**Window cleaning robot: product brief**

**Who and why**
- Households with tall or upper-floor windows that can't be reached safely from outside.
- The robot is set on the glass by hand, wets and wipes the pane by itself, and is lifted off again.

**Volume and maker**
- 50,000 a year.
- We make small home appliances. We have moulding, presswork, machining, assembly and test lines, and regular suppliers of castings, extrusions, rubber, textiles, springs, motors, batteries and electronics.

**Size and mass**
- At most 255 x 255 mm on the glass and 80 mm high, with the handle at rest.
- At most 1.6 kg without water.

**On the glass**
- Works on upright panes, framed or frameless. On a frameless pane it must notice the edge and stop before it loses its hold.
- Holds on with at least five times its own weight, filled.
- Climbs at 0.1 m/s or more on dry glass.
- Carries 50 ml of water and wets the glass ahead of the wipe on every pass, up or down.
- The wiping cloth comes off for washing.
- Soapy water and grit will reach the underside.

**Safety**
- If the mains fails, it stays on the glass for at least 15 minutes.
- It takes a safety rope of up to 7 mm. A fall of two metres into the rope counts as 500 N.
- Users will pull it off while it still holds. The handle must take 130 N and give at least 18 mm of finger room.

**Supply**
- Existing adapter: 24 V, 72 W.
- Its barrel plug is 5.5 x 2.5 mm, with a locking ring for an M8 x 0.75 thread.

The designer's answer:

**What holds it on the glass**

At the brief's limit the robot weighs 1.65 kg filled, so five times its weight is 81 N. Magnets would need a second half outside the pane, which is the side the user can't reach. That leaves suction.

Two round turning pads are the compact layout. In 255 mm they can be 127 mm each, about 25,300 mm² together. They would need 3,200 Pa even if the whole disc counted, and they would have to drive on the same wet cloth that wipes. I choose a square body with a suction chamber 179 mm across inside a square pad. Its opening is 31,600 mm², so 81 N asks 2,560 Pa. I set 2,800 Pa, which gives 88 N on the opening alone.

A radial impeller of 70 mm at 22,000 rpm has a tip speed of 81 m/s. Density times tip speed squared is 7,800 Pa, so I need 36 % of that, which is ordinary for a closed radial wheel and too much for a single axial one. The motor drives it directly. At 2,000 rpm per volt it needs 11 V plus its losses, so it could also keep its speed on a 14.8 V battery.

**Who gets the force: belts or cloth**

The same suction must press the drive to the glass and leave the cloth only enough to wipe. A pad fixed to the chassis would share the load by chance, according to its wear and thickness. So the pad plate floats on four posts, 0.8 mm down and 1.7 mm up, with a 1.4 N spring at each. A silicone lip on the chassis seals against the plate about 97 mm from the middle. The area inside it puts about 104 N on the chassis. Springs, lip and edge probes take 12 N of that, and the belts keep 92 N. I estimate 17 N on the pad.

Climbing: 14 N of weight, 11 N of pad drag (17 N at 0.65) and about 3 N for the probes (4 N at the same 0.65) make 28 N. The belts therefore need a friction of about 0.3. Each track pulls 14 N at the belt's pitch radius of 15.9 mm, or 0.22 N m.

**Tracks in a thin body**

Four wheels would touch the glass on short lines. Two silicone belts, 18 mm wide on a 70 mm wheelbase, lie flat on it, and grooves across the tread give the water somewhere to go. Each belt is moulded round a woven band and made 1 mm short, which tensions it with about 17 N and saves a tensioner.

A motor square to the belt doesn't fit. The track housing ends 81 mm from the middle and the motor with its encoder is 36 mm long, which makes 117 mm. Even a 255 mm body has its inner wall at about 122 mm, and the reduction still has to go in. So the motor lies along the track and drives through a worm: 24 to 1, then 42 to 12 teeth, 84 to 1 in all. From 10 mN m at 6,000 rpm, at 50 % efficiency, a track gets 0.42 N m at 71 rpm. One turn moves the belt 20 teeth of 5 mm, so the robot makes 119 mm/s. Turning on the spot asks more than climbing for a moment, and the motor driver's current limit allows 0.73 N m.

A 623 ball bearing holds the worm's free end and takes its thrust both ways. The pulleys run in bronze bushes on 4 mm steel axles, held at both ends. I don't rely on the greased worm to lock, so the motor driver brakes at standstill.

The tracks reach into the suction chamber, so each one sits in a closed hood on a foam seal. A case round the spur gears keeps their grease in and wash water off. It is a splash guard and no seal.

**Finding an edge that isn't framed**

A light sensor looking at wet glass would have to tell water from air. I use a sprung foot at each corner that drops 2 mm past the edge and moves a flag into an optical switch. The sole's 10 mm radius meets the edge on a 37° ramp, so the foot rides back up. When the foot is fully down, the chamber's opening is still 6.3 mm from the edge. At 119 mm/s that leaves 53 ms to stop.

**Water ahead of every pass**

The robot drives both ways, so one spray head would wet behind the pad half the time. I put a head with two nozzles at each end, and one valve sends the water to the leading one. The pump gives 65 ml/min at 2 bar. A weighted pick-up on a limp hose follows the water whichever side is down.

**Handle and rope**

A rigid handle with 18 mm of finger room on top of a body about 61 mm high would reach 79 mm before it had any thickness. A strap that lies flat and slides 8 mm at its rear end stays lower. Over the 129 mm between the mouths that hold it down, those 8 mm let its middle stand about √(3 x 129 x 8 / 8) = 20 mm off the body, 17 more than at rest. A steel strip between two layers of webbing carries the load. Two ribs under the shell's roof carry the pull past the opening for the button's board.

The rope goes round an upright 5 mm steel pin in a niche of the chassis. At 500 N over the 11 mm opening the pin sees 500 x 11 / 4 / 12.3 = 112 MPa.

**Making it**

At 50,000 a year nearly every shaped piece is injection moulded. Shell, chassis and plate are ABS. Track housings and fan bracket are PC-ABS, pulleys acetal, and the impeller glass-filled nylon. Walls have draft, bosses are cored, and gates lie where a neighbour hides them or has a pocket for them. A separate centre band covers the shell's sprue and the front end of the strap. Worms and pinion shafts are turned, foam and cloth are die-cut, and the lip seal and the belts are pressed in silicone. Motors, pump, valve, battery, bearings and screws are bought.

**Leads, assembly, service**

The fan draws 1.3 A, the tracks 0.84 A and the electronics 0.15 A, 2.3 A in all. With both tracks at their limit it is 2.85 A, or 68 W. The battery charges only while the fan stands still. Leads run above the floor, clear of belts and impeller, and only leads of the same kind share a plug type.

Probes, fan and the two finished track units go on the chassis from above or below, then board, pump, tank, heads and battery. The shell carries band, strap, speaker and socket, and closes with eight screws from below. Lip seal, springs, plate and pad come last. The pad pulls off its hook tape for washing. The tank is welded and is renewed as a unit.

**Check against the brief**

- Size: met, 229 x 229 x 69 mm of 255 x 255 x 80 mm.
- Mass: met by estimate, 1.4 kg of 1.6 kg.
- Hold: met by calculation, 88 N against 14.2 N filled, or 6.2 times. The working pressure is to be tested.
- Speed: met on dry glass, 119 mm/s, except near edges and while it looks for those of a new pane, at about 60 mm/s. A wet frameless pane is wiped at that lower speed all over. On soapy glass with friction under about 0.3 the belts slip. Their wet grip must be measured, and the tread changed if it is lower.
- Framed panes: to be tested. The track motors' rising current has to show the frame.
- Frameless edge: to be tested. 53 ms is short. So the controller looks for a new pane's edges at half speed, which gives 106 ms, and slows down again well before each edge it knows. On wet frameless glass it keeps to half speed throughout, as belts that slip while climbing put its count of the way out.
- Water: not shown. The tank's room beside the pick-up is about 50 ml, so it must be filled to the brim, and moulding tolerance can take it below. The tank must become a little larger.
- Washable cloth: met, it pulls off. Wetting ahead: there is a head for each direction, but its two jets are aimed only 34 mm either side of the middle of a 226 mm pad. Their spread is to be tested and, if too narrow, the nozzles splayed further.
- Soapy water and grit: open. They reach belts, bushes and axles, and the fan blows damp air over the track motors. The axles must be ordered in stainless steel, and wear needs a life test in dirty water.
- Mains failure: met with a new, full pack, where 9.6 Wh at 35 W, electronics included, would give 16 minutes at full suction. An aged pack is to be tested; at 80 % of its capacity it would give only 13. The controller therefore eases the fan to 2,300 Pa once the robot stands on battery. At the estimated mass that still holds 5.1 times the weight, which must be checked on a finished robot. Above about 1.43 kg dry it would be under five, and weight would have to come off. The fan's power falls with the cube of its speed, so at about 27 W in all the new pack lasts 21 minutes and the aged one 17.
- Rope: a 7 mm rope fits the 8 mm beside the pin. 500 N is to be tested. The rope pulls nearly square across the niche's short web, where a sharp upright corner may yield locally, and a crack from it could drop the robot. So the web's sides run into the niche and the screw tower in rounds of 0.9 mm at the floor and 1.4 mm at the top. The rounds still meet both walls at blunt corners of about 140 to 150°. The test must also show that these hold, and the web's upper edge, which is square.
- Handle: about 20 mm of finger room at the middle, but 18 mm over only some 40 mm of length. For a whole hand that is missed, so the strap's slots and the anchor over them must become longer. 130 N is to be tested; I expect the roof to lift about 2.5 mm.
- Supply: met, 68 W of 72 W, with the matching M8 x 0.75 socket.

Two more weak spots. The probes take the pad's corners, so about 23 mm square stays unwiped in each corner of a frame. The buyer has yet to be asked about that. The pins of the fan driver and the charger's limits must be checked against their data sheets before the board is released.

The eased fan on battery and the half speed at edges and all over wet frameless glass are rules for the controller and have no shape in the model. Both belong to its specification, and no robot ships without them, because each one guards against a fall.

design.py (build123d, millimetres) builds the pieces and their assembly, and ends with product, the parts list, where each made piece names the folder of its shop programs. Its other words: bodies: what moves as one, the first standing still; joins: how the copies of a body hold; joints: a tree, each at 0 in the pose drawn; holds_by: the pair that keeps a setting, or hand, or load; lifted: off the floor for this move; stops: copies that meet at the end of a range; couples: gears, screws, belts and cables; followers: pushed along until they touch; rolls: how it runs on the floor; springs: their two ends; cables: drawn only; order: each copy with the way it comes from, and how far; show: about six seconds of the product at work; along: threaded on before the wire is fixed; tube: a soft hose that may be pinched shut; bends: pressed aside as the other moves; yearly: how many are made in a year; spec: the ratings, loads, sizes and flows of such a product; drives: what moves each axis; tools: tool points with their payload. Part 1 of 4:

FILE: design.py
"""Square tracked window cleaning robot with a suction fan and two spray nozzles at each end."""

import functools
from math import acos, asin, atan2, cos, degrees, hypot, pi, radians, sin, sqrt, tan

from build123d import *


# Moulding
DRAFT = 1
RIB_DRAFT = 0.5
SHUT_DRAFT = 3.5  # open sides, where the halves of the mould shut on each other
WALL = 2.4
RIB = 1.4
PLAY = 0.2
GATE_SUNK = 0.6  # room for the scar of a gate
SPRUE_HOLE = 5

# Thread-forming screws: diameter, length, pilot hole, clearance hole, boss
SCREW_D, SCREW_L, SCREW_PILOT, SCREW_CLEAR, SCREW_BOSS = 2.9, 9.5, 2.2, 3.2, 6
SMALL_D, SMALL_L, SMALL_PILOT, SMALL_CLEAR, SMALL_BOSS = 2.2, 6.5, 1.7, 2.5, 4.6
TINY_D, TINY_L, TINY_PILOT, TINY_CLEAR = 1.7, 6, 1.3, 1.9
WASHER_T = 0.8  # ISO 7093 M3

# Shell
WIDTH, HEIGHT = 229, 69
FLOOR_Z, RIM_Z, TOP_Z = 15, 17.5, 60.5
RIM_HALF, RIM_R, TOP_R = WIDTH / 2, 12, 21
LEAN = 6.5
CROWN_X, CROWN_R = 64, 100
BEVEL = 2.2
SLOT_Y, SLOT_Z, SLOT_L, SLOT_H = -40, 41, 35, 2.4  # exhaust
SCOOP_L, SCOOP_H, SCOOP_DEEP = 66, 4, 1.2
NOTCH_X, NOTCH_Y, NOTCH_Z, NOTCH_W, NOTCH_R = 80, 95, 47, 18.5, 2
SOCKET_Y, SOCKET_Z, SOCKET_WELL = 102.4, 40, 12  # the supply socket stands in a well in the floor of the notch
SPEAKER_AT = (-89, 85)
GRILLE_PITCH, GRILLE_W, GRILLE_L = 2.2, 1.1, (4, 8, 11, 8, 4)
SPEAKER_Z, SPEAKER_D, SPEAKER_OPEN = 50.5, 20, 17
FILLER_Y, FILLER_Z, FILLER_HOLE = -82, 39, 12  # filler in the left wall
FILLER_CAP_D, FILLER_CAP_T, FILLER_TAB, FILLER_PLUG_D = 14.4, 1, 12, 8.3  # its cap lies flush in the wall
GROMMET_BORE, GROMMET_BEAD, GROMMET_GRIP, GROMMET_L = 7.8, 13.6, 0.2, 9.5  # it seals the wall to the tank's neck
ROPE_AT, ROPE_R, ROPE_H = (-68, 105.5), 10.5, 11  # a channel leads a rope of up to 7 round its pin and out again
ROPE_PIN_D, ROPE_PIN_L, ROPE_PIN_HEAD, ROPE_HOLE = 5, 20, (8, 2), 5.1  # ISO 2341
ROPE_WALL, ROPE_ROOF, ROPE_WEB, NICHE_DRAFT = 3, 3.5, 2.4, 3
TOWER_FAR, TOWER_NEAR, TOWER_Z, TOWER_WELL = 98.5, 50, 43, 6.6  # screws of the shell

# Centre band, hump, button, window, strap
BAND_HALF, BAND_Z, BAND_T, SEAM = 37.5, 58.5, 2.2, 0.3
HUMP_Z, HUMP_R, HUMP_FOOT, HUMP_END = 68.8, 46, 32, -52
HUMP_ROOM, CHANNEL_RAMP, BAND_GATE_Y = 26, 55, -20
TERRACE_Z, TERRACE_END = 65.6, -91
STEP_LEAN, STEP_R = 5, 1
WINDOW_Y, WINDOW_W, WINDOW_L, WINDOW_R, WINDOW_T = -100, 24.5, 15, 2, 1.2
WINDOW_LEDGE = 2
BUTTON_Y, BUTTON_D = -75.5, 16.2
BUTTON_FLANGE, BUTTON_FLANGE_T, BUTTON_SEAT = 19, 1.2, 64.5
STRAP_W, STRAP_T, STRAP_ARCH, ARCH_Y, ARCH_HALF = 28, 3, 3, 14, 54
STITCH_X, STITCH_PITCH, STITCH_L, THREAD_D = 12.5, 3, 2.2, 0.4
STRAP_CORE_W, STRAP_CORE_T = 23, 0.4  # a steel strip between two layers of webbing carries the load
STRAP_POST_X, STRAP_POST_Y, STRAP_TAIL = 6, (-59, 88), 6.5
ROOF_RIB_W, ROOF_RIB_H, ROOF_RIB_PITCH = 1.8, 4.5, 10  # two ribs beside the front screws carry the strap's pull across the shell's roof
FERRULE_D, FERRULE_L = 7, 6  # steel sleeves on the posts
STRAP_SLIDE = 8  # the rear end slides out so far, and the strap rises 18 for the fingers
ANCHOR_W, ANCHOR_Y, ANCHOR_L, ANCHOR_SIDE, ANCHOR_WALL = 42, 92.3, 30.6, 65.2, 2

# Spray heads
HEAD_BASE, HEAD_TOP, HEAD_H, HEAD_R, HEAD_WALL = 40.4, 32, 25.6, 5, 1.8
HEAD_RIM, HEAD_SILL, HEAD_EDGE = 1.3, 2.2, 0.8  # the frame round the recess, and the round of its edge
RECESS_DEEP, RECESS_TILT, RECESS_BLEND = 6, 10, 5  # its back wall, where the nozzles stand, overhangs a little
RECESS_RAMP, RECESS_FLARE, RECESS_ROOF = 27, 45, 6  # floor, sides and roof close in toward the back by these angles
HEAD_FLANGE, HEAD_BACK, HEAD_FOOT_X = 2, -13.8, 24
ROOM_HALF, ROOM_H, CAP_Y = 16, 17.8, 15.4  # water room behind the nozzles
NOZZLE_X, NOZZLE_Y, NOZZLE_LEAN, NOZZLE_SPLAY = 8.5, 16.2, 27, 42  # each leans from the back wall, down and outward
NOZZLE_D, NOZZLE_L, SWIRL_D = 7.6, 5, 5
PEG_D, PEG_FLAT, PEG_L, PEG_TAPER, GLUE_GAP, NOZZLE_BORE = 5.8, 2.3, 1.2, 29, 0.03, 1.8  # a tapered peg with a flat sets and clocks the nozzle
SWIRL_L, SWIRL_ROOM, SWIRL_HOLE, SWIRL_SUNK = 2, 1.6, 0.3, 0.3  # the two inserts of one head turn 65 ml/min into mist at 2 bar
CAP_T, CAP_STAND = 1.5, 3.2
SPIGOT_D, SPIGOT_BORE, SPIGOT_L = 3, 1.1, 5  # for tube 2 x 4
BARB_D, BARB_L, BARB_NECK, BARB_TIP = 3.5, 2, 2.8, 2.6  # it keeps a tube on under the pump's pressure
TUBE_D, TUBE_BORE, TUBE_BEND = 4, 2, 8

# Corner probes
PROBE_XY = 104
SLEEVE_D, SLEEVE_Z, COLLAR_D, COLLAR_Z = 20.6, 5.5, 21, 12.5
FOOT_D, FOOT_FLAT, FOOT_R, FOOT_BLEND = 17.8, 4.4, 10, 1.5
RIM_END, RIM_GAP, WAIST_D = 94, 1, 15
SLEEVE_BORE, SLEEVE_ROOF, GUIDE_Z, GUIDE_TOP, GUIDE_D = 18.1, 13.2, 12, 23, 8
SPRING_SEAT_D, SPRING_SEAT_Z = 11.4, 15.3
EAR_U, EAR_V, EAR_T = 11.5, 10.5, 2  # u runs inward along the diagonal, v across it
FOOT_WALL, STEM_D, STEM_FLATS, STEM_Z = 1.8, 5.4, 3.6, 26
PROBE_LIFT, PROBE_DROP = 1.5, 2  # a dropped foot meets the edge of the glass on a ramp of 37 degrees and rides back up
FLAG_T, VANE_T, VANE_U, VANE_H = 1.6, 1.2, 13.5, 4
CHEEK_U, CHEEK_T, CHEEK_GAP, CHEEK_Z = (3.6, 6.9), 1.6, 1.6, 28  # two cheeks keep the vane in the middle of the optical switch
OPTO_U, PROBE_PEG_V, PROBE_PEG_D, PROBE_SCREW_U, PROBE_WIRE_U = 11, 5, 1.4, 18.5, 25
PROBE_BOARD_U, PROBE_BOARD_W, PROBE_BOARD_Z = (7.5, 27.5), 14, 19
SLEEVE_BOSS_Z, PROBE_BOSS_Z = 20.5, 13.2  # far ends of the screw bosses
PROBE_SPRING = dict(wire=0.6, outer=9.8, active_coils=9, free_length=19.5)  # 1 N

# Pad and its floating plate
PAD_T, BINDING_T, BINDING_H = 3, 1.5, 6
PLATE_HALF, PLATE_Z, CORNER_CUT, PLATE_END_R = 113, 8, 91.5, 2.5
PLATE_T, LAND_X, CHAMBER_HALF, CHAMBER_R, CHAMBER_Z = 2.5, 104, 89.5, 23.5, 9.5
HOOK_X, HOOK_W, HOOK_L, HOOK_T = 99, 10, 150, 0.5
POST_XY, POST_D = 76, 6.4  # the plate slides on four posts under the chassis
PLATE_LIFT, PLATE_DROP = 1.7, 0.8
SEAL_HALF, SEAL_RING, SEAL_STRETCH = 91, (2.6, 3.5), 0.2  # the lip seal's ring is stretched over a rib
LIP_T, LIP_REACH, LIP_Z = 1.4, 6.2, 5  # the free lip reaches past the lowest place of the plate, and the room air presses it on
INTAKE_D, INTAKE_PITCH, INTAKE_RINGS = 3, 5.5, 4
PLATE_SPRING = dict(wire=0.5, outer=8.5, active_coils=3, free_length=9.5)  # 1.4 N

# Track unit. In its own frame x runs along the belt, y up from the pulley axes and z outboard from the belt's middle
TRACK_X, TRACK_R, WHEELBASE, BELT_W = 63, 18, 70, 18
BELT_PITCH, PULLEY_TEETH, PULLEY_R, BELT_TOOTH, TREAD = 5, 20, 15.5, 1.2, 0.8
CORD_R, CORD_T = 15.8, 0.25  # woven band on the belt's pitch line
BELT_STRETCH = 1  # the belt is so much shorter than its way round the pulleys, which tensions it with about 17 N
FLANGE_R, FLANGE_T, PULLEY_HALF, PULLEY_RIM, HUB_D = 16.8, 1.2, 9.3, 12, 11.6
FLANGE_SEAT, FLANGE_GRIP = 3, 0.1  # the inboard flange of each pulley is welded into its seat
PULLEY_ROUND, FLANGE_ROUND = 1.1, 0.6  # inside corners
HUB_Z = (-7.7, 12.7)
BUSH_BORE, BUSH_D, BUSH_L, BUSH_SEAT, BUSH_LEAD_IN = 4, 8, 4, 7.92, 1
AXLE_L, AXLE_Z = 28, -11.5  # ISO 2338 4 x 28
GUARD_Z, SIDE_Z, SIDE_T = -11, 16, 2
HOOD_R, HOOD_T, HOOD_ARCH, HOOD_LOW = 19.1, 1.8, 8.3, -6  # the hood leaves the belt less room than its teeth are high
HOOD_EAR_R, HOOD_EAR_ANGLE = 23.6, 50
AXLE_SLOT = 0.4  # the guard's seat for the idler's axle is so much longer than wide
SILL_Y, SILL_T, SILL_END, SILL_Z = 3, 2.4, 70.5, (-19, 24)
SILL_SCREW_X, SILL_SCREW_Z = 66.5, (-6, 13)
LUG_X, LUG_Z, LUG_W = 25, -22, 8  # two lugs on the guard's sill hold the floor up to the foam against the suction
TRACK_SEAL_T, TRACK_SEAL_LAND = 5, 0.6  # the floor rises under the foam's outer run, which the sill's draft and the suction ease
KEEPER_Y, KEEPER_WIDE, KEEPER_THICK, KEEPER_END = 36.2, 6, 1.8, 15  # finger over the hood that holds the leads down
SPUR_M, GEAR_TEETH, PINION_TEETH, SPUR_SHIFT, GEAR_W = 0.7, 42, 12, 0.3, 5
WORM_M, WHEEL_TEETH, WORM_D, WHEEL_W, WHEEL_HUB = 0.7, 24, 5.6, 5, 2
BACKLASH = 0.1
CASE_GAP, CASE_T, CASE_Z = 0.5, 1.2, 11.1  # a case round gear and pinion holds their grease in and the wash water out; the pulley's flange closes it
PINION_Y, PINION_W, JOURNAL_D, SHAFT_FLAT = 10.6, 4.6, 3.96, 1.55
CLIP_SHAFT, CLIP_GROOVE, CLIP_D, CLIP_T = 3, 2.3, 6, 0.6  # DIN 6799 2.3
MOTOR_FACE, MOTOR_Z, MOTOR_D, MOTOR_L, MOTOR_PCD = 6.5, 31, 24.4, 31, 17  # size 370
MOTOR_BOSS, MOTOR_SHAFT, MOTOR_SHAFT_L, BRACKET_T = 6.4, 2, 12, 2
WORM_X, WORM_THREAD, WORM_END = 9.5, (13.5, 25), 35
WORM_HUB_D, WORM_BORE, WORM_BORE_L, KNURL_D, KNURL_L = 3.8, 2, 10, 2.03, 8
THRUST_X, THRUST_BORE, THRUST_D, THRUST_W, THRUST_RINGS = 29.5, 3, 10, 4, (5.2, 7.8)  # ball bearing 623: it carries the worm's free end and its thrust, both ways
PEDESTAL_WALL, PEDESTAL_SLOT = 1.4, 5.8
GEARBOX_END, GEARBOX_Y, GEARBOX_Z, GEARBOX_WALL, GEARBOX_SCREW = 34.9, (-0.3, 28.6), 37.25, 1.2, (37.2, 10)

# Fan
IMPELLER_R, EYE_R, DISC_Z, DISC_T, BLADES, BLADE_T, BLADE_SWEEP = 35, 12.5, 28.5, 1.5, 7, 1.3, 70
SHROUD_Z, SHROUD_RISE, SHROUD_T, NECK_Z, NECK_GAP = 19.5, 3, 1.4, 16, 0.6
FAN_HUB_D, FAN_HUB_Z, FAN_SHAFT, FAN_FLAT = 8, (21.5, 31), 4, 1.5
FAN_THREAD, FAN_THREAD_Z = 3, (16.7, 22.5)  # M3
FAN_WALL_R, FAN_SEAT_Z, FAN_RING_T, FAN_RING_GAP = (38.3, 40.7), 31.5, 3, 2
FAN_T, FAN_EAR_R, VANES, VANE_TOP, VANE_SWEEP = 1.8, 47.5, 9, 40, 40
CUP_R, CUP_Z, MOTOR_EAR_R, MOTOR_EAR_Z, MOTOR_PLATE_T = 19, 44, 22.3, 49.5, 1.5
BELL_D, BELL_Z = 34, (34.5, 47)
COVER_Z, VENT_Z, VENT_W, VENT_X = 55, 42, 36, 31

# Water, battery and boards
TANK_X, TANK_Y, TANK_Z, TANK_WALL, TANK_R = (-100, -19), (-92, -56), (27.5, 50.5), 1.5, 4  # 50 ml
TANK_EARS = [(-68, -96), (-30, -52)]
NECK_D, NECK_BORE, NECK_X = 13, 10.2, -107.5
OUTLET_Z, ELBOW_D, TUBE_Y = 24.3, 4.6, -61
PICKUP_D, PICKUP_L, PICKUP_HOSE, PICKUP_DIP, PICKUP_REACH = 8, 10, 3, 20, 27  # a weight on a limp hose follows the water, whichever side is down
BREATHER_HOLE, BREATHER_D, BREATHER_T = 2, 8, 0.3
PUMP_X, PUMP_Y, PUMP_Z, PUMP_D, PUMP_L, PUMP_PORTS = 67.5, -76, 32, 17, 30, 7
CRADLE_Y, CRADLE_W, CRADLE_L, CRADLE_GRIP, CRADLE_RIB_X = -93, 20, 14, 0.4, 4.5
VALVE_X, VALVE_W, VALVE_BLOCK, VALVE_COIL, VALVE_LUG, VALVE_LUG_T = 45, 10, 6, 13, (-8.5, 7), 1.5
BATTERY_AT, BATTERY, BATTERY_PLAY, BATTERY_POCKET = (12, -78.5), (56, 25, 30), 0.75, 8
LINER_T, LINER_GAP = 2, 1.5
CUSHION, CUSHION_X, CUSHION_GAP = (22, 20, 3), 29, 2
MAIN_AT, MAIN_T, MAIN_X, MAIN_Y, MAIN_STEP = (0, 70, 27), 1.6, (-72, 40), (-25, 20.5), (-40, -13)
MAIN_HOLES = [(-35.5, -20.5), (35.5, -20.5), (-67, 13.5), (-18, 13.5), (35.5, 13.5)]
SENSE_AT, SENSE_BORE, SENSE_D, SENSE_SEAL_T, SENSE_GAP = (-22, -6), 9, 13, 3, 2  # standpipe from the chamber to the pressure sensor
SMALL_BOARD_T, FLOOR_RIB_H = 1.2, 5
KEY_BOARD_Z, KEY_BOARD_W, KEY_BOARD_Y, KEY_SCREW_X = 57.3, 32, (-104, -68), 13
SWITCH_W, SWITCH_H, SWITCH_BODY, SWITCH_KNOB = 6, 5, 3.5, 3.5
SWITCH_TRAVEL, SWITCH_PRELOAD = 1.3, 0.3  # the button holds the knob a little way in, so it neither rattles nor clicks by itself
# Plug families: pitch, length beyond the pins, depth, socket height, height with the plug
PLUGS = {"VH": (3.96, 3.9, 8.5, 10.9, 16.5), "XH": (2.5, 4.9, 5.75, 7, 9.8), "PH": (2, 3.9, 4.5, 6, 8), "ZH": (1.5, 3, 3.5, 4.5, 6)}
# Sockets on the main board: family, ways, x, y, turn. Only leads of the same kind share a plug
SOCKETS = {
    "supply": ("VH", 2, 14.7, 15, 0), "battery": ("VH", 4, -2.5, 15, 0), "fan": ("VH", 3, -8, -19.2, 0),
    "left motor": ("PH", 6, -23, -21, 0), "right motor": ("PH", 6, 23, -21, 0), "keys": ("ZH", 6, 7, -21, 0),
    "pump": ("PH", 2, 36, -10, 90), "valve": ("XH", 2, 29, 6, 0), "speaker": ("ZH", 2, -58, 13.5, 0),
    "probe 1": ("PH", 3, 25, 13.5, 0), "probe 2": ("PH", 3, -48, 13.5, 0), "probe 3": ("PH", 3, -37, 13.5, 0), "probe 4": ("PH", 3, 36, 1, 90),
}

# Supply socket 5.5 x 2.5, as sold: it is fitted from behind, and the plug's ring screws onto its bush
JACK_THREAD, JACK_PITCH, JACK_BUSH_L, JACK_FLAT = 8, 0.75, 9, 3.6
JACK_D, JACK_L, JACK_MOUTH, JACK_PIN, JACK_DEEP = 11, 11, 5.7, 2.45, 10
JACK_NUT, JACK_NUT_H, JACK_NUT_SLOT = 11, 2, (1.2, 0.8)  # round nut with two slots for a pin spanner
JACK_TAGS, JACK_TAG = (0, -3.6), (2.2, 0.4, 4.5)  # centre pin and sleeve; width, thickness, length

# Sizes that follow from those above
UP = (Align.CENTER, Align.CENTER, Align.MIN)
DOWN = (Align.CENTER, Align.CENTER, Align.MAX)
BAND_TOP = BAND_Z + BAND_T
ROOF_RIB_Z = BAND_Z - WALL - ROOF_RIB_H
STRAP_ENDS = (STRAP_POST_Y[0] - STRAP_TAIL, STRAP_POST_Y[1] + STRAP_SLIDE + STRAP_TAIL)
WEBBING_T = (STRAP_T - STRAP_CORE_T) / 2
BUTTON_STROKE = SWITCH_TRAVEL - SWITCH_PRELOAD
PLATE_FLOOR = PAD_T + HOOK_T + PLATE_T
PINION_X = WHEELBASE / 2 - sqrt((SPUR_M * (GEAR_TEETH + PINION_TEETH) / 2) ** 2 - PINION_Y**2)
MOTOR_Y = PINION_Y + (WORM_M * WHEEL_TEETH + WORM_D) / 2
WORM_LEAD = pi * WORM_M
SIDE_OUT = SIDE_Z + SIDE_T
PINION_Z = SIDE_Z - PLAY - PINION_W
WHEEL_Z = MOTOR_Z - WHEEL_W / 2
WHEEL_HUB_Z = WHEEL_Z - WHEEL_HUB
FLAT_Z = WHEEL_HUB_Z - 0.1
CLIP_Z = WHEEL_Z + WHEEL_W + 0.1
SHAFT_END = CLIP_Z + CLIP_T + 1.1
FLAG_Z = GUIDE_TOP + PROBE_DROP
BATTERY_Z = RIM_Z + LINER_GAP
ROPE_TOP = RIM_Z + ROPE_H + ROPE_ROOF
POST_Z = CHAMBER_Z - PLATE_T - PLATE_DROP
BELT_SPAN = WHEELBASE - BELT_STRETCH / 2
WORM_L = WORM_END - WORM_X
VALVE_AT = (VALVE_X, TUBE_Y, PUMP_Z + PUMP_PORTS / 2)
VALVE_SCREW = (VALVE_X + VALVE_LUG[0], TUBE_Y + VALVE_LUG[1])
COVER_R = FAN_WALL_R[0] + 2 * PLAY + FAN_T


def four(x, y):
    return [(x, y), (-x, y), (-x, -y), (x, -y)]


def polar(r, angle):
    return r * cos(radians(angle)), r * sin(radians(angle))


def half_width(z):
    """How far the leaning wall stands from the middle at height z."""
    return RIM_HALF - (z - RIM_Z) * tan(radians(LEAN))


TOWERS = four(TOWER_FAR, TOWER_NEAR) + four(TOWER_NEAR, TOWER_FAR)
POSTS = four(POST_XY, POST_XY)
STRAP_POSTS = [(s * STRAP_POST_X, y) for y in STRAP_POST_Y for s in (-1, 1)]
KEY_SCREWS = [(s * KEY_SCREW_X, BUTTON_Y) for s in (-1, 1)]
FAN_EARS = [polar(FAN_EAR_R, 45 + 90 * k) for k in range(4)]
MOTOR_EARS = [polar(MOTOR_EAR_R, 120 * k) for k in range(3)]
AXLES = [(WHEELBASE / 2, 0), (-WHEELBASE / 2, 0)]
HOOD_EARS = [(s * (WHEELBASE / 2 + polar(HOOD_EAR_R, HOOD_EAR_ANGLE)[0]), polar(HOOD_EAR_R, HOOD_EAR_ANGLE)[1]) for s in (1, -1)]
SILL_SCREWS = [(s * SILL_SCREW_X, z) for s in (1, -1) for z in SILL_SCREW_Z]
LUG_SCREWS = [(s * LUG_X, LUG_Z) for s in (1, -1)]
TRACK_WINDOW = (SIDE_OUT - GUARD_Z + SIDE_T + 1, WHEELBASE + 2 * (HOOD_R + HOOD_T) + 1.4)
TRACK_WINDOW_X = TRACK_X + (SIDE_OUT + GUARD_Z - SIDE_T) / 2
CORNERS = [Location((x, y, 0), 225 + 90 * k) for k, (x, y) in enumerate(four(PROBE_XY, PROBE_XY))]
TRACKS = [Location((0, 0, 0), turn) * Location(Plane.YZ.offset(TRACK_X)) * Location((0, TRACK_R, 0)) for turn in (0, 180)]
FILLER_MOUTH = Location(Plane((-half_width(FILLER_Z), FILLER_Y, FILLER_Z), x_dir=(0, 0, 1), z_dir=(-1, 0, 0)))
HEADS = [Location((0, 0, 0), turn) * Location((0, -RIM_HALF, RIM_Z), (90 - LEAN, 0, 0)) for turn in (0, 180)]
BACK_WALL = Location((0, NOZZLE_Y, -RECESS_DEEP), (RECESS_TILT, 0, 0))
NOZZLE_FOOT = Location((0, 0, 0), (0, -NOZZLE_LEAN, 0))
NOZZLES = [BACK_WALL * Location((s * NOZZLE_X, 0, 0), s * NOZZLE_SPLAY - 90) * NOZZLE_FOOT.inverse() for s in (1, -1)]


def at_corners(*spots):
    """Places (u, v) of one corner probe, at all four corners of the chassis."""
    return [tuple((corner * Location((u, v, 0))).position)[:2] for corner in CORNERS for u, v in spots]


# ---------------------------------------------------------------- features that many pieces have


def boss(spots, root, tip, d, draft=RIB_DRAFT, mode=Mode.ADD):
    """Round posts from root to tip, d across at the tip."""
    high = abs(tip - root)
    radii = (d / 2 + high * tan(radians(draft)), d / 2)
    with Locations(*[(x, y, min(root, tip)) for x, y in spots]):
        if draft:
            Cone(*(radii if tip > root else radii[::-1]), high, align=UP, mode=mode)
        else:
            Cylinder(d / 2, high, align=UP, mode=mode)


def bore(spots, mouth, floor, d, draft=0):
    """Cored holes from mouth to floor, d across at the floor."""
    boss(spots, mouth, floor, d, draft, Mode.SUBTRACT)


def drafted(outline, root, tip, draft=DRAFT, mode=Mode.ADD):
    """The outline, which lies at z = 0, drawn from root to tip, narrowing by the draft."""
    faces = [(f if (f.normal_at().Z > 0) == (tip > root) else -f).moved(Location((0, 0, root))) for f in outline.faces()]
    return extrude(faces, abs(tip - root), taper=draft, mode=mode)


def oblong(wide, long, radius=0, at=((0, 0),), turn=0):
    """Rectangles about the given middles."""
    with BuildSketch() as outline:
        with Locations(*at):
            RectangleRounded(wide, long, radius, rotation=turn) if radius else Rectangle(wide, long, rotation=turn)
    return outline.sketch


def turned(points, mode=Mode.ADD):
    """A body of revolution about z through the corners (r, z)."""
    with BuildSketch(Plane.XZ) as section:
        with BuildLine():
            Polyline(*points, close=True)
        make_face()
    return revolve(section.sketch, Axis.Z, mode=mode)


def round_root(z, radius):
    """Rounds the edges that the last feature left at height z."""
    fillet(edges(Select.LAST).filter_by(lambda edge: abs(edge.center().Z - z) < 0.001), radius)


def lean(high, angle=DRAFT):
    return high * tan(radians(angle))


def gear_outline(module, teeth, shift=0, backlash=BACKLASH):
    """Involute teeth of 20 degrees; the first points along x."""
    pitch = module * teeth / 2
    base, tip, root = pitch * cos(radians(20)), pitch + module * (1 + shift), pitch - module * (1.25 - shift)
    involute = lambda r: tan(acos(base / r)) - acos(base / r)
    half = lambda r: degrees((pi * module / 2 + 2 * shift * module * tan(radians(20)) - backlash) / (2 * pitch) + involute(pitch) - involute(max(r, base)))
    start = max(root, base)
    with BuildSketch() as outline:
        with BuildLine():
            for k in range(teeth):
                middle = 360 * k / teeth
                for s in (-1, 1):
                    ThreePointArc(*[polar(r, middle + s * half(r)) for r in (start, (start + tip) / 2, tip)])
                    if start > root:
                        Line(polar(root, middle + s * half(start)), polar(start, middle + s * half(start)))
                Line(polar(tip, middle - half(tip)), polar(tip, middle + half(tip)))
                Line(polar(root, middle + half(start)), polar(root, middle + 360 / teeth - half(start)))
        make_face()
    return outline.sketch


def flatted(d, flat, sides=(1,)):
    """A round with a flat toward +x, or toward both sides."""
    with BuildSketch() as outline:
        Circle(d / 2)
        with Locations(*[(s * (flat + d / 2), 0) for s in sides]):
            Rectangle(d, d, mode=Mode.SUBTRACT)
    return outline.sketch


# ---------------------------------------------------------------- shell, band and trim


@functools.cache
def skin(inset=0):
    """The body inside the leaning walls and the crowned top; with inset, a smaller one that runs out below the rim."""
    with BuildPart() as body:
        for z in (RIM_Z - inset, TOP_Z + 1):
            with BuildSketch(Plane.XY.offset(z)):
                side = 2 * (half_width(z) - inset)
                RectangleRounded(side, side, RIM_R + (TOP_R - RIM_R) * (z - RIM_Z) / (TOP_Z - RIM_Z) - inset)
        loft(ruled=True)
        with BuildSketch(Plane.XZ):
            with Locations((0, TOP_Z - CROWN_R)):
                SlotCenterToCenter(2 * CROWN_X, 2 * (CROWN_R - inset))
        extrude(amount=WIDTH, both=True, mode=Mode.INTERSECT)
        shoulder = [e for e in body.edges() if e.bounding_box().min.Z > SLOT_Z - 1 and not (e.geom_type == GeomType.LINE and e.length > WIDTH / 2 and abs(abs(e.center().X) - CROWN_X) < 1)]
        if inset:
            fillet(shoulder, 2 * WALL - inset)
        else:
            chamfer(shoulder, BEVEL)
    return body.part


def head_outline(grow=0, below=0):
    """The trapezoid of a spray head, grown on its three upper sides."""
    slant = (HEAD_BASE - HEAD_TOP) / HEAD_H
    edge = lambda y: HEAD_BASE + grow * hypot(1, slant) - slant * y
    with BuildSketch() as outline:
        with BuildLine():
            Polyline((-edge(-below), -below), (edge(-below), -below), (edge(HEAD_H + grow), HEAD_H + grow), (-edge(HEAD_H + grow), HEAD_H + grow), close=True)
        make_face()
        fillet(outline.vertices().group_by(Axis.Y)[-1], HEAD_R + grow)
    return outline.sketch


@functools.cache
def wall_doors():
    """The openings for the two spray heads and the rope, all open toward the rim."""
    with BuildPart() as doors:
        for side in (-1, 1):
            with BuildSketch(Plane.XZ.offset(side * RIM_HALF)):
                with Locations((0, RIM_Z)):
                    add(head_outline(PLAY, below=2))
            extrude(amount=8, both=True)
        drafted(oblong(2 * (ROPE_R + ROPE_WALL + PLAY + lean(2, NICHE_DRAFT)), 16, at=[(ROPE_AT[0], RIM_HALF)]), RIM_Z - 2, ROPE_TOP + PLAY, NICHE_DRAFT)
    return doors.part


@functools.cache
def exhaust_slot():
    """The slot in the right wall, with the shallow scoop round it."""
    wall_x = half_width(SLOT_Z)
    with BuildPart() as slot:
        with BuildSketch(Plane.XY.offset(SLOT_Z - SCOOP_H / 2)):
            with BuildLine():
                ThreePointArc((wall_x + 0.3, SLOT_Y - SCOOP_L / 2 - 3), (wall_x - SCOOP_DEEP, SLOT_Y), (wall_x + 0.3, SLOT_Y + SCOOP_L / 2 + 3))
                Polyline((wall_x + 0.3, SLOT_Y + SCOOP_L / 2 + 3), (wall_x + 3, SLOT_Y + SCOOP_L / 2 + 3), (wall_x + 3, SLOT_Y - SCOOP_L / 2 - 3), (wall_x + 0.3, SLOT_Y - SCOOP_L / 2 - 3))
            make_face()
        extrude(amount=SCOOP_H, dir=(0, 0, 1))
        with Locations((wall_x - 1, SLOT_Y, SLOT_Z)):
            Box(6, SLOT_L, SLOT_H)
    return slot.part


def notch_outline(grow=0):
    return oblong(NOTCH_W + 2 * grow, 30 + 2 * grow, NOTCH_R + grow, [(NOTCH_X, NOTCH_Y + 15)])


LEANING = Plane((0, 0, 0), z_dir=(sin(radians(LEAN)), 0, cos(radians(LEAN))))  # the wall, seen from the filler's mouth


def filler_cap(play=0):
    """The cap of the filler plug with its tab; with play, its recess, which leaves room for a nail."""
    with BuildPart() as cap:
        with BuildSketch(Plane.XY.offset(-3)):
            Circle(FILLER_CAP_D / 2 + play)
            SlotCenterPoint((-FILLER_TAB / 2, 0), (3 - FILLER_TAB - 10 * play, 0), 6 + 2 * play)
        extrude(amount=6)
        split(bisect_by=LEANING.offset(-FILLER_CAP_T), keep=Keep.TOP)
        split(bisect_by=LEANING.offset(play), keep=Keep.BOTTOM)
    return cap.part


def make_shell():
    with BuildPart() as room:
        add(skin(WALL))
        drafted(oblong(2 * (BAND_HALF + SEAM + 1 + lean(TOP_Z - BAND_Z + WALL, CHANNEL_RAMP)), 2 * WIDTH), TOP_Z, BAND_Z - WALL, CHANNEL_RAMP, Mode.SUBTRACT)  # floor of the band's channel
        with BuildSketch(Plane.YZ.offset(-BAND_HALF - SEAM)):  # coves where that floor meets the walls
            with Locations((0, BAND_Z - WALL + 0.1)):
                Rectangle(WIDTH, 2 * WALL)
                RectangleRounded(2 * (half_width(BAND_Z - 2 * WALL) - WALL + 0.1), 4 * WALL, WALL, align=(Align.CENTER, Align.MAX), mode=Mode.SUBTRACT)
        extrude(amount=2 * (BAND_HALF + SEAM), mode=Mode.SUBTRACT)
        drafted(oblong(2 * BAND_HALF, ROOF_RIB_W, at=[(0, STRAP_POST_Y[0] + s * ROOF_RIB_PITCH / 2) for s in (-1, 1)]), BAND_Z - WALL, ROOF_RIB_Z, RIB_DRAFT, Mode.SUBTRACT)  # ribs under the strap
        round_root(BAND_Z - WALL, WALL / 4)
        drafted(notch_outline(WALL + 0.2), TOP_Z, NOTCH_Z - WALL, mode=Mode.SUBTRACT)
        boss([(NOTCH_X, SOCKET_Y)], NOTCH_Z, SOCKET_Z - WALL, SOCKET_WELL + 2 * WALL - 0.4, DRAFT, Mode.SUBTRACT)
        boss(TOWERS, TOP_Z, TOWER_Z, SCREW_BOSS - 0.4, mode=Mode.SUBTRACT)
        for x, y in TOWERS:  # pilot holes, cored up to the roof
            roof = TOP_Z - WALL if abs(x) < CROWN_X else TOP_Z - CROWN_R + sqrt((CROWN_R - WALL) ** 2 - (abs(x) - CROWN_X) ** 2)
            boss([(x, y)], TOWER_Z, roof - 0.3, SCREW_PILOT - 0.15)
        boss([SPEAKER_AT], TOP_Z, SPEAKER_Z, SPEAKER_D, mode=Mode.SUBTRACT)  # seat of the speaker
        drafted(oblong(RIB + 0.2, CUSHION[1], at=[(CUSHION_X + s * 6, BATTERY_AT[1]) for s in (-1, 1)]), BAND_Z, BATTERY_Z + BATTERY[2] + CUSHION_GAP, RIB_DRAFT, Mode.SUBTRACT)  # ribs over the battery
        drafted(oblong(RIB + 0.5, CRADLE_L - 2, at=[(PUMP_X + s * CRADLE_RIB_X, CRADLE_Y) for s in (-1, 1)]), TOP_Z, PUMP_Z + sqrt(CRADLE_W**2 / 4 - CRADLE_RIB_X**2) - PLAY, 0.7, Mode.SUBTRACT)  # ribs on the pump's cradle
        drafted(oblong(2.2, 12, at=[(ROPE_AT[0], ROPE_AT[1] + 3)]), TOP_Z, ROPE_TOP + ROPE_PIN_HEAD[1] + PLAY, 0.7, Mode.SUBTRACT)  # rib over the head of the rope's pin
    with BuildPart() as horn:
        boss([SPEAKER_AT], SPEAKER_Z, TOP_Z, SPEAKER_OPEN)
        add(skin(WALL - 0.4), mode=Mode.INTERSECT)
    with BuildPart() as shell:
        add(skin())
        add(room.part, mode=Mode.SUBTRACT)
        add(horn.part, mode=Mode.SUBTRACT)
        drafted(oblong(2 * (BAND_HALF + SEAM), 2 * WIDTH), BAND_Z, HEIGHT, 0, Mode.SUBTRACT)  # channel for the band
        drafted(notch_outline(0.3), TOP_Z + 1, NOTCH_Z, mode=Mode.SUBTRACT)
        bore([(NOTCH_X, SOCKET_Y)], NOTCH_Z, SOCKET_Z, SOCKET_WELL, DRAFT)  # takes the screw ring of the plug
        drafted(flatted(JACK_THREAD + PLAY, JACK_FLAT + PLAY / 2).moved(Location((NOTCH_X, SOCKET_Y, 0))), SOCKET_Z, SOCKET_Z - WALL, 0, Mode.SUBTRACT)  # DC socket M8 x 0.75 with one flat
        add(wall_doors(), mode=Mode.SUBTRACT)
        add([exhaust_slot(), exhaust_slot().mirror(Plane.YZ)], mode=Mode.SUBTRACT)
        with Locations(FILLER_MOUTH):
            Cylinder(FILLER_HOLE / 2, 10, mode=Mode.SUBTRACT)
            add(filler_cap(PLAY), mode=Mode.SUBTRACT)
        with BuildSketch(Plane.XY.offset(SPEAKER_Z)):
            for k, long in enumerate(GRILLE_L):
                with Locations((SPEAKER_AT[0] + (k - 2) * GRILLE_PITCH, SPEAKER_AT[1])):
                    SlotOverall(long, GRILLE_W, rotation=90)
        extrude(amount=TOP_Z - SPEAKER_Z, mode=Mode.SUBTRACT)
        drafted(oblong(KEY_BOARD_W + 2, KEY_BOARD_Y[1] - KEY_BOARD_Y[0] + 2, 2, [(0, sum(KEY_BOARD_Y) / 2)]), BAND_Z, BAND_Z - WALL, 0, Mode.SUBTRACT)
        bore(STRAP_POSTS, BAND_Z, BAND_Z - WALL, SCREW_CLEAR)
        bore([(0, 0)], BAND_Z, BAND_Z - WALL, SPRUE_HOLE)  # the sprue is drilled out, under the band
        drafted(oblong(5, 7, 1, [(BAND_HALF + SEAM - 2.5, BAND_GATE_Y)]), BAND_Z, BAND_Z - GATE_SUNK, 0, Mode.SUBTRACT)  # under the band's gate
    return shell.part


def hump(inset=0):
    """The hump with its terrace; with inset, the room under it."""
    rise = HUMP_Z - BAND_TOP
    flank = (HUMP_FOOT**2 + rise**2) / (2 * rise) - HUMP_R
    turn = asin(HUMP_FOOT / (HUMP_R + flank))
    knee = ((HUMP_R - inset) * sin(turn), HUMP_Z - HUMP_R + (HUMP_R - inset) * cos(turn))
    front = half_width(BAND_Z) - inset
    with BuildPart() as body:
        with BuildSketch(Plane.XZ):
            with BuildLine():
                ThreePointArc((-knee[0], knee[1]), (0, HUMP_Z - inset), knee)
                for s in (-1, 1):
                    TangentArc((s * HUMP_FOOT, BAND_TOP - inset), (s * knee[0], knee[1]), tangent=(-s, 0))
                Polyline((HUMP_FOOT, BAND_TOP - inset), (HUMP_FOOT, BAND_Z - inset / 2), (-HUMP_FOOT, BAND_Z - inset / 2), (-HUMP_FOOT, BAND_TOP - inset))
            make_face()
        extrude(amount=WIDTH / 2)
        with BuildSketch(Plane.YZ):
            with BuildLine():
                low, step = BAND_Z - inset, TERRACE_END + inset
                Polyline((-front - lean(inset, LEAN), low), (-front + lean(TERRACE_Z - inset - BAND_Z, LEAN), TERRACE_Z - inset), (step, TERRACE_Z - inset), (step + lean(5, STEP_LEAN), TERRACE_Z - inset + 5),
                         (HUMP_END - inset - lean(TERRACE_Z - inset + 5 - BAND_TOP, STEP_LEAN), TERRACE_Z - inset + 5), (HUMP_END - inset + lean(BAND_TOP - low, STEP_LEAN), low), close=True)
            make_face()
        extrude(amount=HUMP_ROOM if inset else BAND_HALF, both=True, mode=Mode.INTERSECT)
        if not inset:
            fillet([e for e in body.edges() if e.geom_type != GeomType.LINE and min(abs(e.center().Y - y) for y in (TERRACE_END, HUMP_END)) < 2], STEP_R)
    return body.part


def strap_mouth(y, long, floor, mode=Mode.SUBTRACT):
    drafted(oblong(STRAP_W + 1, long, at=[(0, y)]), floor, BAND_TOP + STRAP_T + PLAY, 3, mode)


def make_band():
    end = half_width(BAND_Z)
    with BuildPart() as band:
        with BuildSketch(Plane.YZ):
            with BuildLine():
                Polyline((-end, BAND_Z), (end, BAND_Z), (end - 1.5, BAND_TOP), (-half_width(BAND_TOP), BAND_TOP), close=True)
            make_face()
        extrude(amount=BAND_HALF, both=True)
        chamfer(band.edges().filter_by(Axis.Y).group_by(Axis.Z)[-1], 0.5)
        add(hump())
        add(hump(BAND_T), mode=Mode.SUBTRACT)
        with BuildPart(mode=Mode.PRIVATE) as posts:
            boss(STRAP_POSTS[:2], HUMP_Z, BAND_Z, SCREW_BOSS - 0.2)
            boss(KEY_SCREWS, TERRACE_Z, KEY_BOARD_Z + SMALL_BOARD_T, SMALL_BOSS)
            boss([(0, BUTTON_Y)], HUMP_Z, BUTTON_SEAT, BUTTON_FLANGE + 0.6)
            drafted(oblong(2 * HUMP_ROOM, WIDTH), HEIGHT, HUMP_Z - BAND_T + 0.2, 0, Mode.SUBTRACT)
        add(posts.part)
        bore(STRAP_POSTS[:2], BAND_Z, HUMP_Z - BAND_T - 0.4, SCREW_PILOT, RIB_DRAFT)
        bore(KEY_SCREWS, KEY_BOARD_Z + SMALL_BOARD_T, TERRACE_Z - 1.3, SMALL_PILOT, RIB_DRAFT)
        bore([(0, BUTTON_Y)], BUTTON_SEAT - 1, HEIGHT, BUTTON_D + 2 * PLAY, DRAFT)
        drafted(oblong(WINDOW_W + 0.2, WINDOW_L + 0.2, WINDOW_R + 0.1, [(0, WINDOW_Y)]), TERRACE_Z, TERRACE_Z - WINDOW_T, 0, Mode.SUBTRACT)
        drafted(oblong(WINDOW_W - 2 * WINDOW_LEDGE, WINDOW_L - 2 * WINDOW_LEDGE, 1, [(0, WINDOW_Y)]), TERRACE_Z, BAND_TOP, 0, Mode.SUBTRACT)
        drafted(oblong(2 * WINDOW_LEDGE, 4, at=[(WINDOW_W / 2 + 0.1 - WINDOW_LEDGE, WINDOW_Y)]), TERRACE_Z, BAND_TOP, 0, Mode.SUBTRACT)  # the ledge is open under the window's gate
        strap_mouth(HUMP_END - 1.5, 5, BAND_Z)
        lip, tail = ANCHOR_Y - (ANCHOR_L - ANCHOR_WALL) / 2, STRAP_ENDS[1] + 1
        drafted(oblong(STRAP_W + 1, tail - lip, 1, [(0, (lip + tail) / 2)]), BAND_TOP, BAND_Z, mode=Mode.SUBTRACT)  # under the anchor the strap's slotted tail dips as its middle is lifted
    return band.part


def anchor_body(inset=0):
    with BuildPart() as body:
        drafted(oblong(ANCHOR_W - 2 * inset, ANCHOR_L - 2 * inset, 0 if inset else 1.5, [(0, ANCHOR_Y)]), BAND_TOP, HEIGHT + 1, STEP_LEAN)
        rise = HEIGHT - ANCHOR_SIDE
        radius = ((ANCHOR_W / 2) ** 2 + rise**2) / (2 * rise)
        with Locations(Location((0, ANCHOR_Y, HEIGHT - radius), (90, 0, 0))):
            Cylinder(radius - inset, 2 * ANCHOR_L, mode=Mode.INTERSECT)
    return body.part


def make_anchor():
    with BuildPart() as anchor:
        add(anchor_body())
        fillet([e for e in anchor.edges() if e.bounding_box().min.Z > BAND_TOP + 1], 0.8)
        add(anchor_body(ANCHOR_WALL), mode=Mode.SUBTRACT)
        boss(STRAP_POSTS[2:], HEIGHT - ANCHOR_WALL, BAND_Z, SCREW_BOSS - 0.2)
        bore(STRAP_POSTS[2:], BAND_Z, HEIGHT - ANCHOR_WALL - 0.3, SCREW_PILOT, RIB_DRAFT)
        strap_mouth(ANCHOR_Y - ANCHOR_L / 2, 8, BAND_TOP)
    return anchor.part


ARCH_R = (ARCH_HALF**2 + STRAP_ARCH**2) / (4 * STRAP_ARCH)
ARCH_ANGLE = degrees(asin(ARCH_HALF / (2 * ARCH_R)))


def arched_strip(wide, low, high):
    """A strip that follows the strap's arch, between two heights over its underside."""
    with BuildSketch(Plane.YZ) as side:
        with BuildLine():
            for z in (low, high):
                slip = (z - (low + high) / 2) * sin(radians(ARCH_ANGLE))
                knees = [(ARCH_Y + s * (ARCH_HALF / 2 + slip), (low + high + STRAP_ARCH) / 2 + (z - (low + high) / 2) * cos(radians(ARCH_ANGLE))) for s in (-1, 1)]
                ThreePointArc(knees[0], (ARCH_Y, STRAP_ARCH + z), knees[1])
                for s, knee, end in zip((-1, 1), knees, STRAP_ENDS):
                    TangentArc((ARCH_Y + s * ARCH_HALF, z), knee, tangent=(-s, 0))
                    Line((ARCH_Y + s * ARCH_HALF, z), (end, z))
            for end in STRAP_ENDS:
                Line((end, low), (end, high))
        make_face()
    extrude(side.sketch, wide / 2, both=True)


def strap_layer(wide, thick):
    """With two holes in front and two slots at the rear."""
    hole = FERRULE_D + PLAY
    with BuildPart() as layer:
        arched_strip(wide, 0, thick)
        bore(STRAP_POSTS[:2], 0, thick, hole)
        drafted(oblong(hole, hole + STRAP_SLIDE, hole / 2 - 0.5, [(x, y + STRAP_SLIDE / 2) for x, y in STRAP_POSTS[2:]]), 0, thick, 0, Mode.SUBTRACT)
    return layer.part


def make_strap():
    return strap_layer(STRAP_W, WEBBING_T)


def make_strap_core():
    return strap_layer(STRAP_CORE_W, STRAP_CORE_T)


def make_stitching():
    """One lockstitch seam: stitches on top, a loop down through both layers after each, and the under thread."""
    count, high = int((STRAP_ENDS[1] - STRAP_ENDS[0]) / STITCH_PITCH), STRAP_T + STRAP_ARCH + 1
    holes = [(0, STRAP_ENDS[0] + (k + 0.5) * STITCH_PITCH) for k in range(count + 1)]
    with BuildPart() as loops:
        arched_strip(THREAD_D, THREAD_D / 2, STRAP_T - THREAD_D / 4)
        drafted(oblong(1, STITCH_PITCH - STITCH_L + THREAD_D, at=holes), 0, high, 0, Mode.INTERSECT)
    with BuildPart() as seam:
        arched_strip(THREAD_D, STRAP_T - THREAD_D / 2, STRAP_T + THREAD_D / 2)
        drafted(oblong(1, STITCH_PITCH - STITCH_L, at=holes), 0, high, 0, Mode.SUBTRACT)
        arched_strip(THREAD_D, 0, THREAD_D)
        add(loops.part)
    return seam.part


def make_ferrule():
    with BuildPart() as ferrule:
        turned([(SCREW_BOSS / 2, 0), (FERRULE_D / 2, 0), (FERRULE_D / 2, FERRULE_L), (SCREW_BOSS / 2, FERRULE_L)])
    return ferrule.part


def make_button():
    r, low, top = BUTTON_D / 2, BUTTON_SEAT - BUTTON_FLANGE_T, HEIGHT
    press = KEY_BOARD_Z + SMALL_BOARD_T + SWITCH_H - SWITCH_PRELOAD
    with BuildPart() as button:
        turned([(0, top), (r, top), (r + 0.08, BUTTON_SEAT), (BUTTON_FLANGE / 2, BUTTON_SEAT), (BUTTON_FLANGE / 2, low), (r - 1.3, low), (r - 1.4, top - 1.5), (1.3, top - 1.5), (1.2, press), (0, press)])
        fillet(button.edges().group_by(Axis.Z)[-1], 0.4)
    return button.part


def make_window():
    with BuildPart() as window:
        with BuildSketch():
            RectangleRounded(WINDOW_W, WINDOW_L, WINDOW_R)
        extrude(amount=-WINDOW_T)
    return window.part

# ---------------------------------------------------------------- spray heads; z points out of the wall, y up along it


@functools.cache
def recess(grow=0):
    """The scoop in a spray head: ramp, flared sides, roof and back wall, all blended; with grow, a larger one round it."""
    slant = degrees(atan2(HEAD_BASE - HEAD_TOP, HEAD_H))
    walls = [Plane((0, HEAD_SILL, 0), z_dir=(0, *polar(1, RECESS_RAMP))), Plane((0, HEAD_H - HEAD_RIM, 0), z_dir=(0, *polar(1, 180 - RECESS_ROOF))), Plane(BACK_WALL)]
    inward, outward = polar(1, RECESS_FLARE)
    walls += [Plane((s * (HEAD_BASE - HEAD_RIM), 0, 0), z_dir=(*polar(inward, 270 - s * (90 - slant)), outward)) for s in (-1, 1)]
    with BuildPart() as scoop:
        with Locations((0, HEAD_H / 2, RECESS_BLEND)):
            Box(4 * HEAD_BASE, 4 * HEAD_H, HEAD_H, align=DOWN)
        for wall in walls:
            split(bisect_by=wall.offset(-grow), keep=Keep.TOP)
        fillet([edge for edge in scoop.edges() if edge.center().Z < RECESS_BLEND - 0.1], RECESS_BLEND + grow)
    return scoop.part


def nozzle_peg(grow, long):
    """It stands square to the nozzle's slanted foot, and its taper lets both moulds open."""
    with BuildPart() as peg:
        drafted(flatted(PEG_D + 2 * grow, PEG_FLAT + grow), 0, -long, PEG_TAPER)
    return peg.part.moved(NOZZLE_FOOT)


def nozzle_seats():
    return [nozzle_peg(GLUE_GAP, HEAD_WALL).moved(place) for place in NOZZLES]


def water_room(inset=0):
    return oblong(2 * (ROOM_HALF - inset), ROOM_H - 2 * inset, 3 - inset, [(0, CAP_Y)])


HEAD_FLOOR = Plane((0, 0, 0), z_dir=(0, *polar(1, LEAN)))  # the top of the chassis, seen from a spray head


def make_spray_head():
    back = -WALL - HEAD_WALL
    with BuildPart() as dish:
        add(recess(HEAD_WALL))
        split(bisect_by=Plane.XY.offset(back), keep=Keep.BOTTOM)
    with BuildPart() as room:
        drafted(water_room(HEAD_WALL), HEAD_BACK, back)
        add(dish.part, mode=Mode.SUBTRACT)
        fillet(room.edges(Select.NEW), HEAD_WALL / 2)
    with BuildPart() as feet:  # they stand on the chassis, against its rib
        drafted(oblong(RIB + 0.2, 2 * CAP_Y, at=[(s * HEAD_FOOT_X, 0) for s in (-1, 1)]), back, HEAD_BACK, RIB_DRAFT)
        split(bisect_by=Plane((0, HEAD_SILL + 2, HEAD_BACK), z_dir=(0, 1, -1.5)), keep=Keep.BOTTOM)
    with BuildPart() as head:
        drafted(head_outline(), 0, -WALL, 0)  # fills the opening of the wall
        drafted(head_outline(HEAD_FLANGE), -WALL, back, 0)  # lies behind the shell's wall
        add(dish.part)
        round_root(back, HEAD_WALL / 2)
        drafted(water_room(-lean(back - HEAD_BACK)), back, HEAD_BACK)
        add(feet.part)
        split(bisect_by=HEAD_FLOOR, keep=Keep.TOP)
        add([recess(), room.part, *nozzle_seats()], mode=Mode.SUBTRACT)
        bore([(s * (HEAD_BASE - 3), HEAD_SILL + 1) for s in (-1, 1)], back, -HEAD_WALL, 2.6)  # the lower corners are cored out
        fillet(head.faces().filter_by(Plane.XY).sort_by(Axis.Z)[-1].inner_wires()[0].edges(), HEAD_EDGE)
    return head.part


def make_nozzle():
    r, seat = NOZZLE_D / 2, NOZZLE_L - SWIRL_SUNK - SWIRL_L
    with BuildPart() as nozzle:
        turned([(0, -r), (r + 0.05, -r), (r - 0.1, NOZZLE_L - 0.3), (r - 0.4, NOZZLE_L), (0, NOZZLE_L)])
        split(bisect_by=Plane(NOZZLE_FOOT), keep=Keep.TOP)
        add(nozzle_peg(0, PEG_L))
        bore([(0, 0)], NOZZLE_L, seat, SWIRL_D + 0.14)
        bore([(0, 0)], seat, -r, NOZZLE_BORE, DRAFT)
    return nozzle.part


def make_swirl_insert():
    with BuildPart() as insert:
        turned([(SWIRL_ROOM / 2, 0), (SWIRL_D / 2, 0), (SWIRL_D / 2, SWIRL_L), (SWIRL_HOLE / 2, SWIRL_L), (SWIRL_HOLE / 2, SWIRL_L - SWIRL_HOLE), (SWIRL_ROOM / 2, SWIRL_L / 2)])
    return insert.part


def spigot(place):
    """A tapered spigot for the silicone tube, along the z of place."""
    with Locations(place):
        Cone(SPIGOT_D / 2 + 0.1, SPIGOT_D / 2, SPIGOT_L, align=UP)


def barbed_spigot(place):
    """The same with a barb, whose cone leads the tube on."""
    edge = SPIGOT_L - BARB_L
    with Locations(place):
        Cone(SPIGOT_D / 2 + 0.1, BARB_NECK / 2, edge, align=UP)
        with Locations((0, 0, edge)):
            Cone(BARB_D / 2, BARB_TIP / 2, BARB_L, align=UP)


def make_spray_cap():
    elbow = ROOM_HALF - 4.5
    with BuildPart() as cap:
        drafted(water_room().moved(Location((0, -CAP_Y, 0))), 0, -CAP_T, 0)
        drafted(water_room(HEAD_WALL + PLAY / 2).moved(Location((0, -CAP_Y, 0))), 0, 0.8, 0)  # tongue that sets it in the head for welding
        drafted(water_room(HEAD_WALL + PLAY / 2 + 1).moved(Location((0, -CAP_Y, 0))), 0.8, 0, 0, Mode.SUBTRACT)
        drafted(oblong(9, 5, 0, [(elbow, 0)]), -CAP_T, -CAP_STAND - 2, DRAFT)
        barbed_spigot(Location((ROOM_HALF - 0.2, 0, -CAP_STAND), (0, 90, 0)))
        drafted(oblong(4.6, 2.2, 0, [(elbow - 0.8, 0)]), 0, -CAP_STAND - 0.7, DRAFT, Mode.SUBTRACT)
        with Locations(Location((elbow, 0, -CAP_STAND), (0, 90, 0))):
            Cylinder(SPIGOT_BORE / 2, 12, align=UP, mode=Mode.SUBTRACT)
    return cap.part


# ---------------------------------------------------------------- corner probes; x points inward along the diagonal


def stem_outline(grow=0):
    with BuildSketch() as outline:
        Circle(STEM_D / 2 + grow)
        Rectangle(STEM_FLATS + 2 * grow, 2 * STEM_D, mode=Mode.INTERSECT)
    return outline.sketch


def make_sleeve():
    ears = [(EAR_U, s * EAR_V) for s in (-1, 1)]
    roof = RIM_Z - PLAY
    with BuildPart() as sleeve:
        turned([(0, SLEEVE_Z), (SLEEVE_D / 2 - 0.45, SLEEVE_Z), (SLEEVE_D / 2 - 0.15, SLEEVE_Z + 0.3), (SLEEVE_D / 2, COLLAR_Z), (COLLAR_D / 2 - 0.04, COLLAR_Z), (COLLAR_D / 2, FLOOR_Z),
                (WAIST_D / 2, FLOOR_Z), (WAIST_D / 2 - 0.05, roof), (GUIDE_D / 2 + 0.1, roof), (GUIDE_D / 2, GUIDE_TOP), (0, GUIDE_TOP)])
        for ear in ears:  # under the chassis
            with BuildSketch(mode=Mode.PRIVATE) as outline:
                SlotCenterPoint((ear[0] / 2, ear[1] / 2), ear, 6.4)
            drafted(outline.sketch, FLOOR_Z, FLOOR_Z - EAR_T)
        drafted(oblong(CHEEK_U[1] - CHEEK_U[0], CHEEK_T, at=[(sum(CHEEK_U) / 2, s * (CHEEK_GAP + CHEEK_T) / 2) for s in (-1, 1)]), roof, CHEEK_Z, 0.7)
        bore([(0, 0)], SLEEVE_Z, SLEEVE_ROOF, SLEEVE_BORE, RIB_DRAFT)
        bore([(0, 0)], SLEEVE_ROOF, SPRING_SEAT_Z, SPRING_SEAT_D, RIB_DRAFT)
        boss([(0, 0)], SPRING_SEAT_Z, GUIDE_Z, GUIDE_D)
        drafted(stem_outline(0.25), GUIDE_Z, GUIDE_TOP, RIB_DRAFT, Mode.SUBTRACT)
        bore(ears, FLOOR_Z, FLOOR_Z - EAR_T, SMALL_CLEAR)
    return sleeve.part


def make_foot():
    rim = SLEEVE_ROOF - PROBE_LIFT
    with BuildPart() as foot:
        with BuildSketch(Plane.XZ) as section:  # the sole is a small flat in a wide round
            with Locations((0, FOOT_R)):
                SlotCenterToCenter(FOOT_FLAT, 2 * FOOT_R)
            Polygon((0, 0), (FOOT_D / 2 - lean(rim, RIB_DRAFT), 0), (FOOT_D / 2, rim), (0, rim), align=None, mode=Mode.INTERSECT)
            fillet(section.vertices().sort_by(Axis.X)[-2], FOOT_BLEND)
        revolve(axis=Axis.Z)
        split(bisect_by=Plane((FOOT_D / 2 - GATE_SUNK, 0, rim), z_dir=(-1, 0, lean(1, RIB_DRAFT))), keep=Keep.TOP)  # a flat on the inner side keeps the gate off the sleeve
        with BuildPart(mode=Mode.PRIVATE) as room:
            boss([(0, 0)], rim, FOOT_WALL, FOOT_D - 0.2 - 2 * FOOT_WALL)
            fillet(room.edges().group_by(Axis.Z)[0], 2)
        add(room.part, mode=Mode.SUBTRACT)
        drafted(stem_outline(0.15), FOOT_WALL, STEM_Z, RIB_DRAFT)
        bore([(0, 0)], STEM_Z, STEM_Z - TINY_L, TINY_PILOT, RIB_DRAFT)
    return foot.part


def make_flag():
    top = STEM_Z + FLAG_T
    with BuildPart() as flag:
        drafted(oblong(STEM_FLATS + 2.6, STEM_D + 2.6, 2.8), FLAG_Z, top, 0)
        drafted(oblong(VANE_U - 2.6, VANE_T + 0.1, at=[((VANE_U + 2.6) / 2, 0)]), FLAG_Z, FLAG_Z + VANE_H, RIB_DRAFT)
        drafted(stem_outline(0.02), FLAG_Z, STEM_Z, 0, Mode.SUBTRACT)
        bore([(0, 0)], top, STEM_Z, TINY_CLEAR)
    return flag.part


def spring(sizes, fitted):
    with BuildPart() as coil:
        Cylinder(sizes["outer"] / 2, fitted, align=UP)
        Cylinder(sizes["outer"] / 2 - sizes["wire"], fitted, align=UP, mode=Mode.SUBTRACT)
    return coil.part


def make_probe_spring():
    return spring(PROBE_SPRING, SPRING_SEAT_Z - FOOT_WALL)


def make_plate_spring():
    return spring(PLATE_SPRING, FLOOR_Z - CHAMBER_Z)


# ---------------------------------------------------------------- pad, plate and chassis


def cross_outline(half, cut=CORNER_CUT, end_r=PLATE_END_R):
    """A square with its corners cut away round the probes."""
    with BuildSketch() as outline:
        Rectangle(2 * half, 2 * cut)
        Rectangle(2 * cut, 2 * half)
        fillet([v for v in outline.vertices() if max(abs(v.X), abs(v.Y)) < cut + 0.1], min(PROBE_XY, half - end_r - 2) - cut)
        if end_r:
            fillet([v for v in outline.vertices() if max(abs(v.X), abs(v.Y)) > half - 0.1], end_r)
    return outline.sketch


def chamber_outline(half=CHAMBER_HALF):
    """The suction chamber, or a line that runs round it at an even distance."""
    return oblong(2 * half, 2 * half, CHAMBER_R + half - CHAMBER_HALF)


def make_pad():
    with BuildPart() as pad:
        with BuildSketch():
            add(cross_outline(PLATE_HALF))
            add(chamber_outline(), mode=Mode.SUBTRACT)
        extrude(amount=PAD_T)
    return pad.part


BINDING_HALF = CORNER_CUT - PLATE_END_R
BINDING_WRAP = 60


def make_binding():
    with BuildPart() as binding:
        with BuildSketch():
            Rectangle(2 * BINDING_HALF, BINDING_T, align=(Align.CENTER, Align.MIN))
            for s in (-1, 1):
                corner = lambda r, angle: (s * (BINDING_HALF + r * sin(radians(angle))), r * cos(radians(angle)) - PLATE_END_R)
                with BuildLine():
                    for r in (PLATE_END_R, PLATE_END_R + BINDING_T):
                        ThreePointArc(corner(r, 0), corner(r, BINDING_WRAP / 2), corner(r, BINDING_WRAP))
                    for angle in (0, BINDING_WRAP):
                        Line(corner(PLATE_END_R, angle), corner(PLATE_END_R + BINDING_T, angle))
                make_face()
        extrude(amount=BINDING_H, dir=(0, 0, 1))
    return binding.part


def make_hook_tape():
    with BuildPart() as tape:
        with BuildSketch():
            RectangleRounded(HOOK_L, HOOK_W, 2)
        extrude(amount=HOOK_T)
    return tape.part


def on_sides(wide, long, radius, middle):
    """Four strips, one along each side of the square."""
    with BuildSketch() as strips:
        with PolarLocations(middle, 4):
            RectangleRounded(wide, long, radius)
    return strips.sketch


INTAKE_HOLES = [(0, 0)] + [polar(INTAKE_PITCH * ring, 60 * k / ring) for ring in range(1, INTAKE_RINGS + 1) for k in range(6 * ring)]
PLATE_WINDOW = (SIDE_OUT - GUARD_Z + 1, WHEELBASE + 2 * TRACK_R + 2)
PLATE_WINDOW_X = TRACK_X + (SIDE_OUT + GUARD_Z) / 2
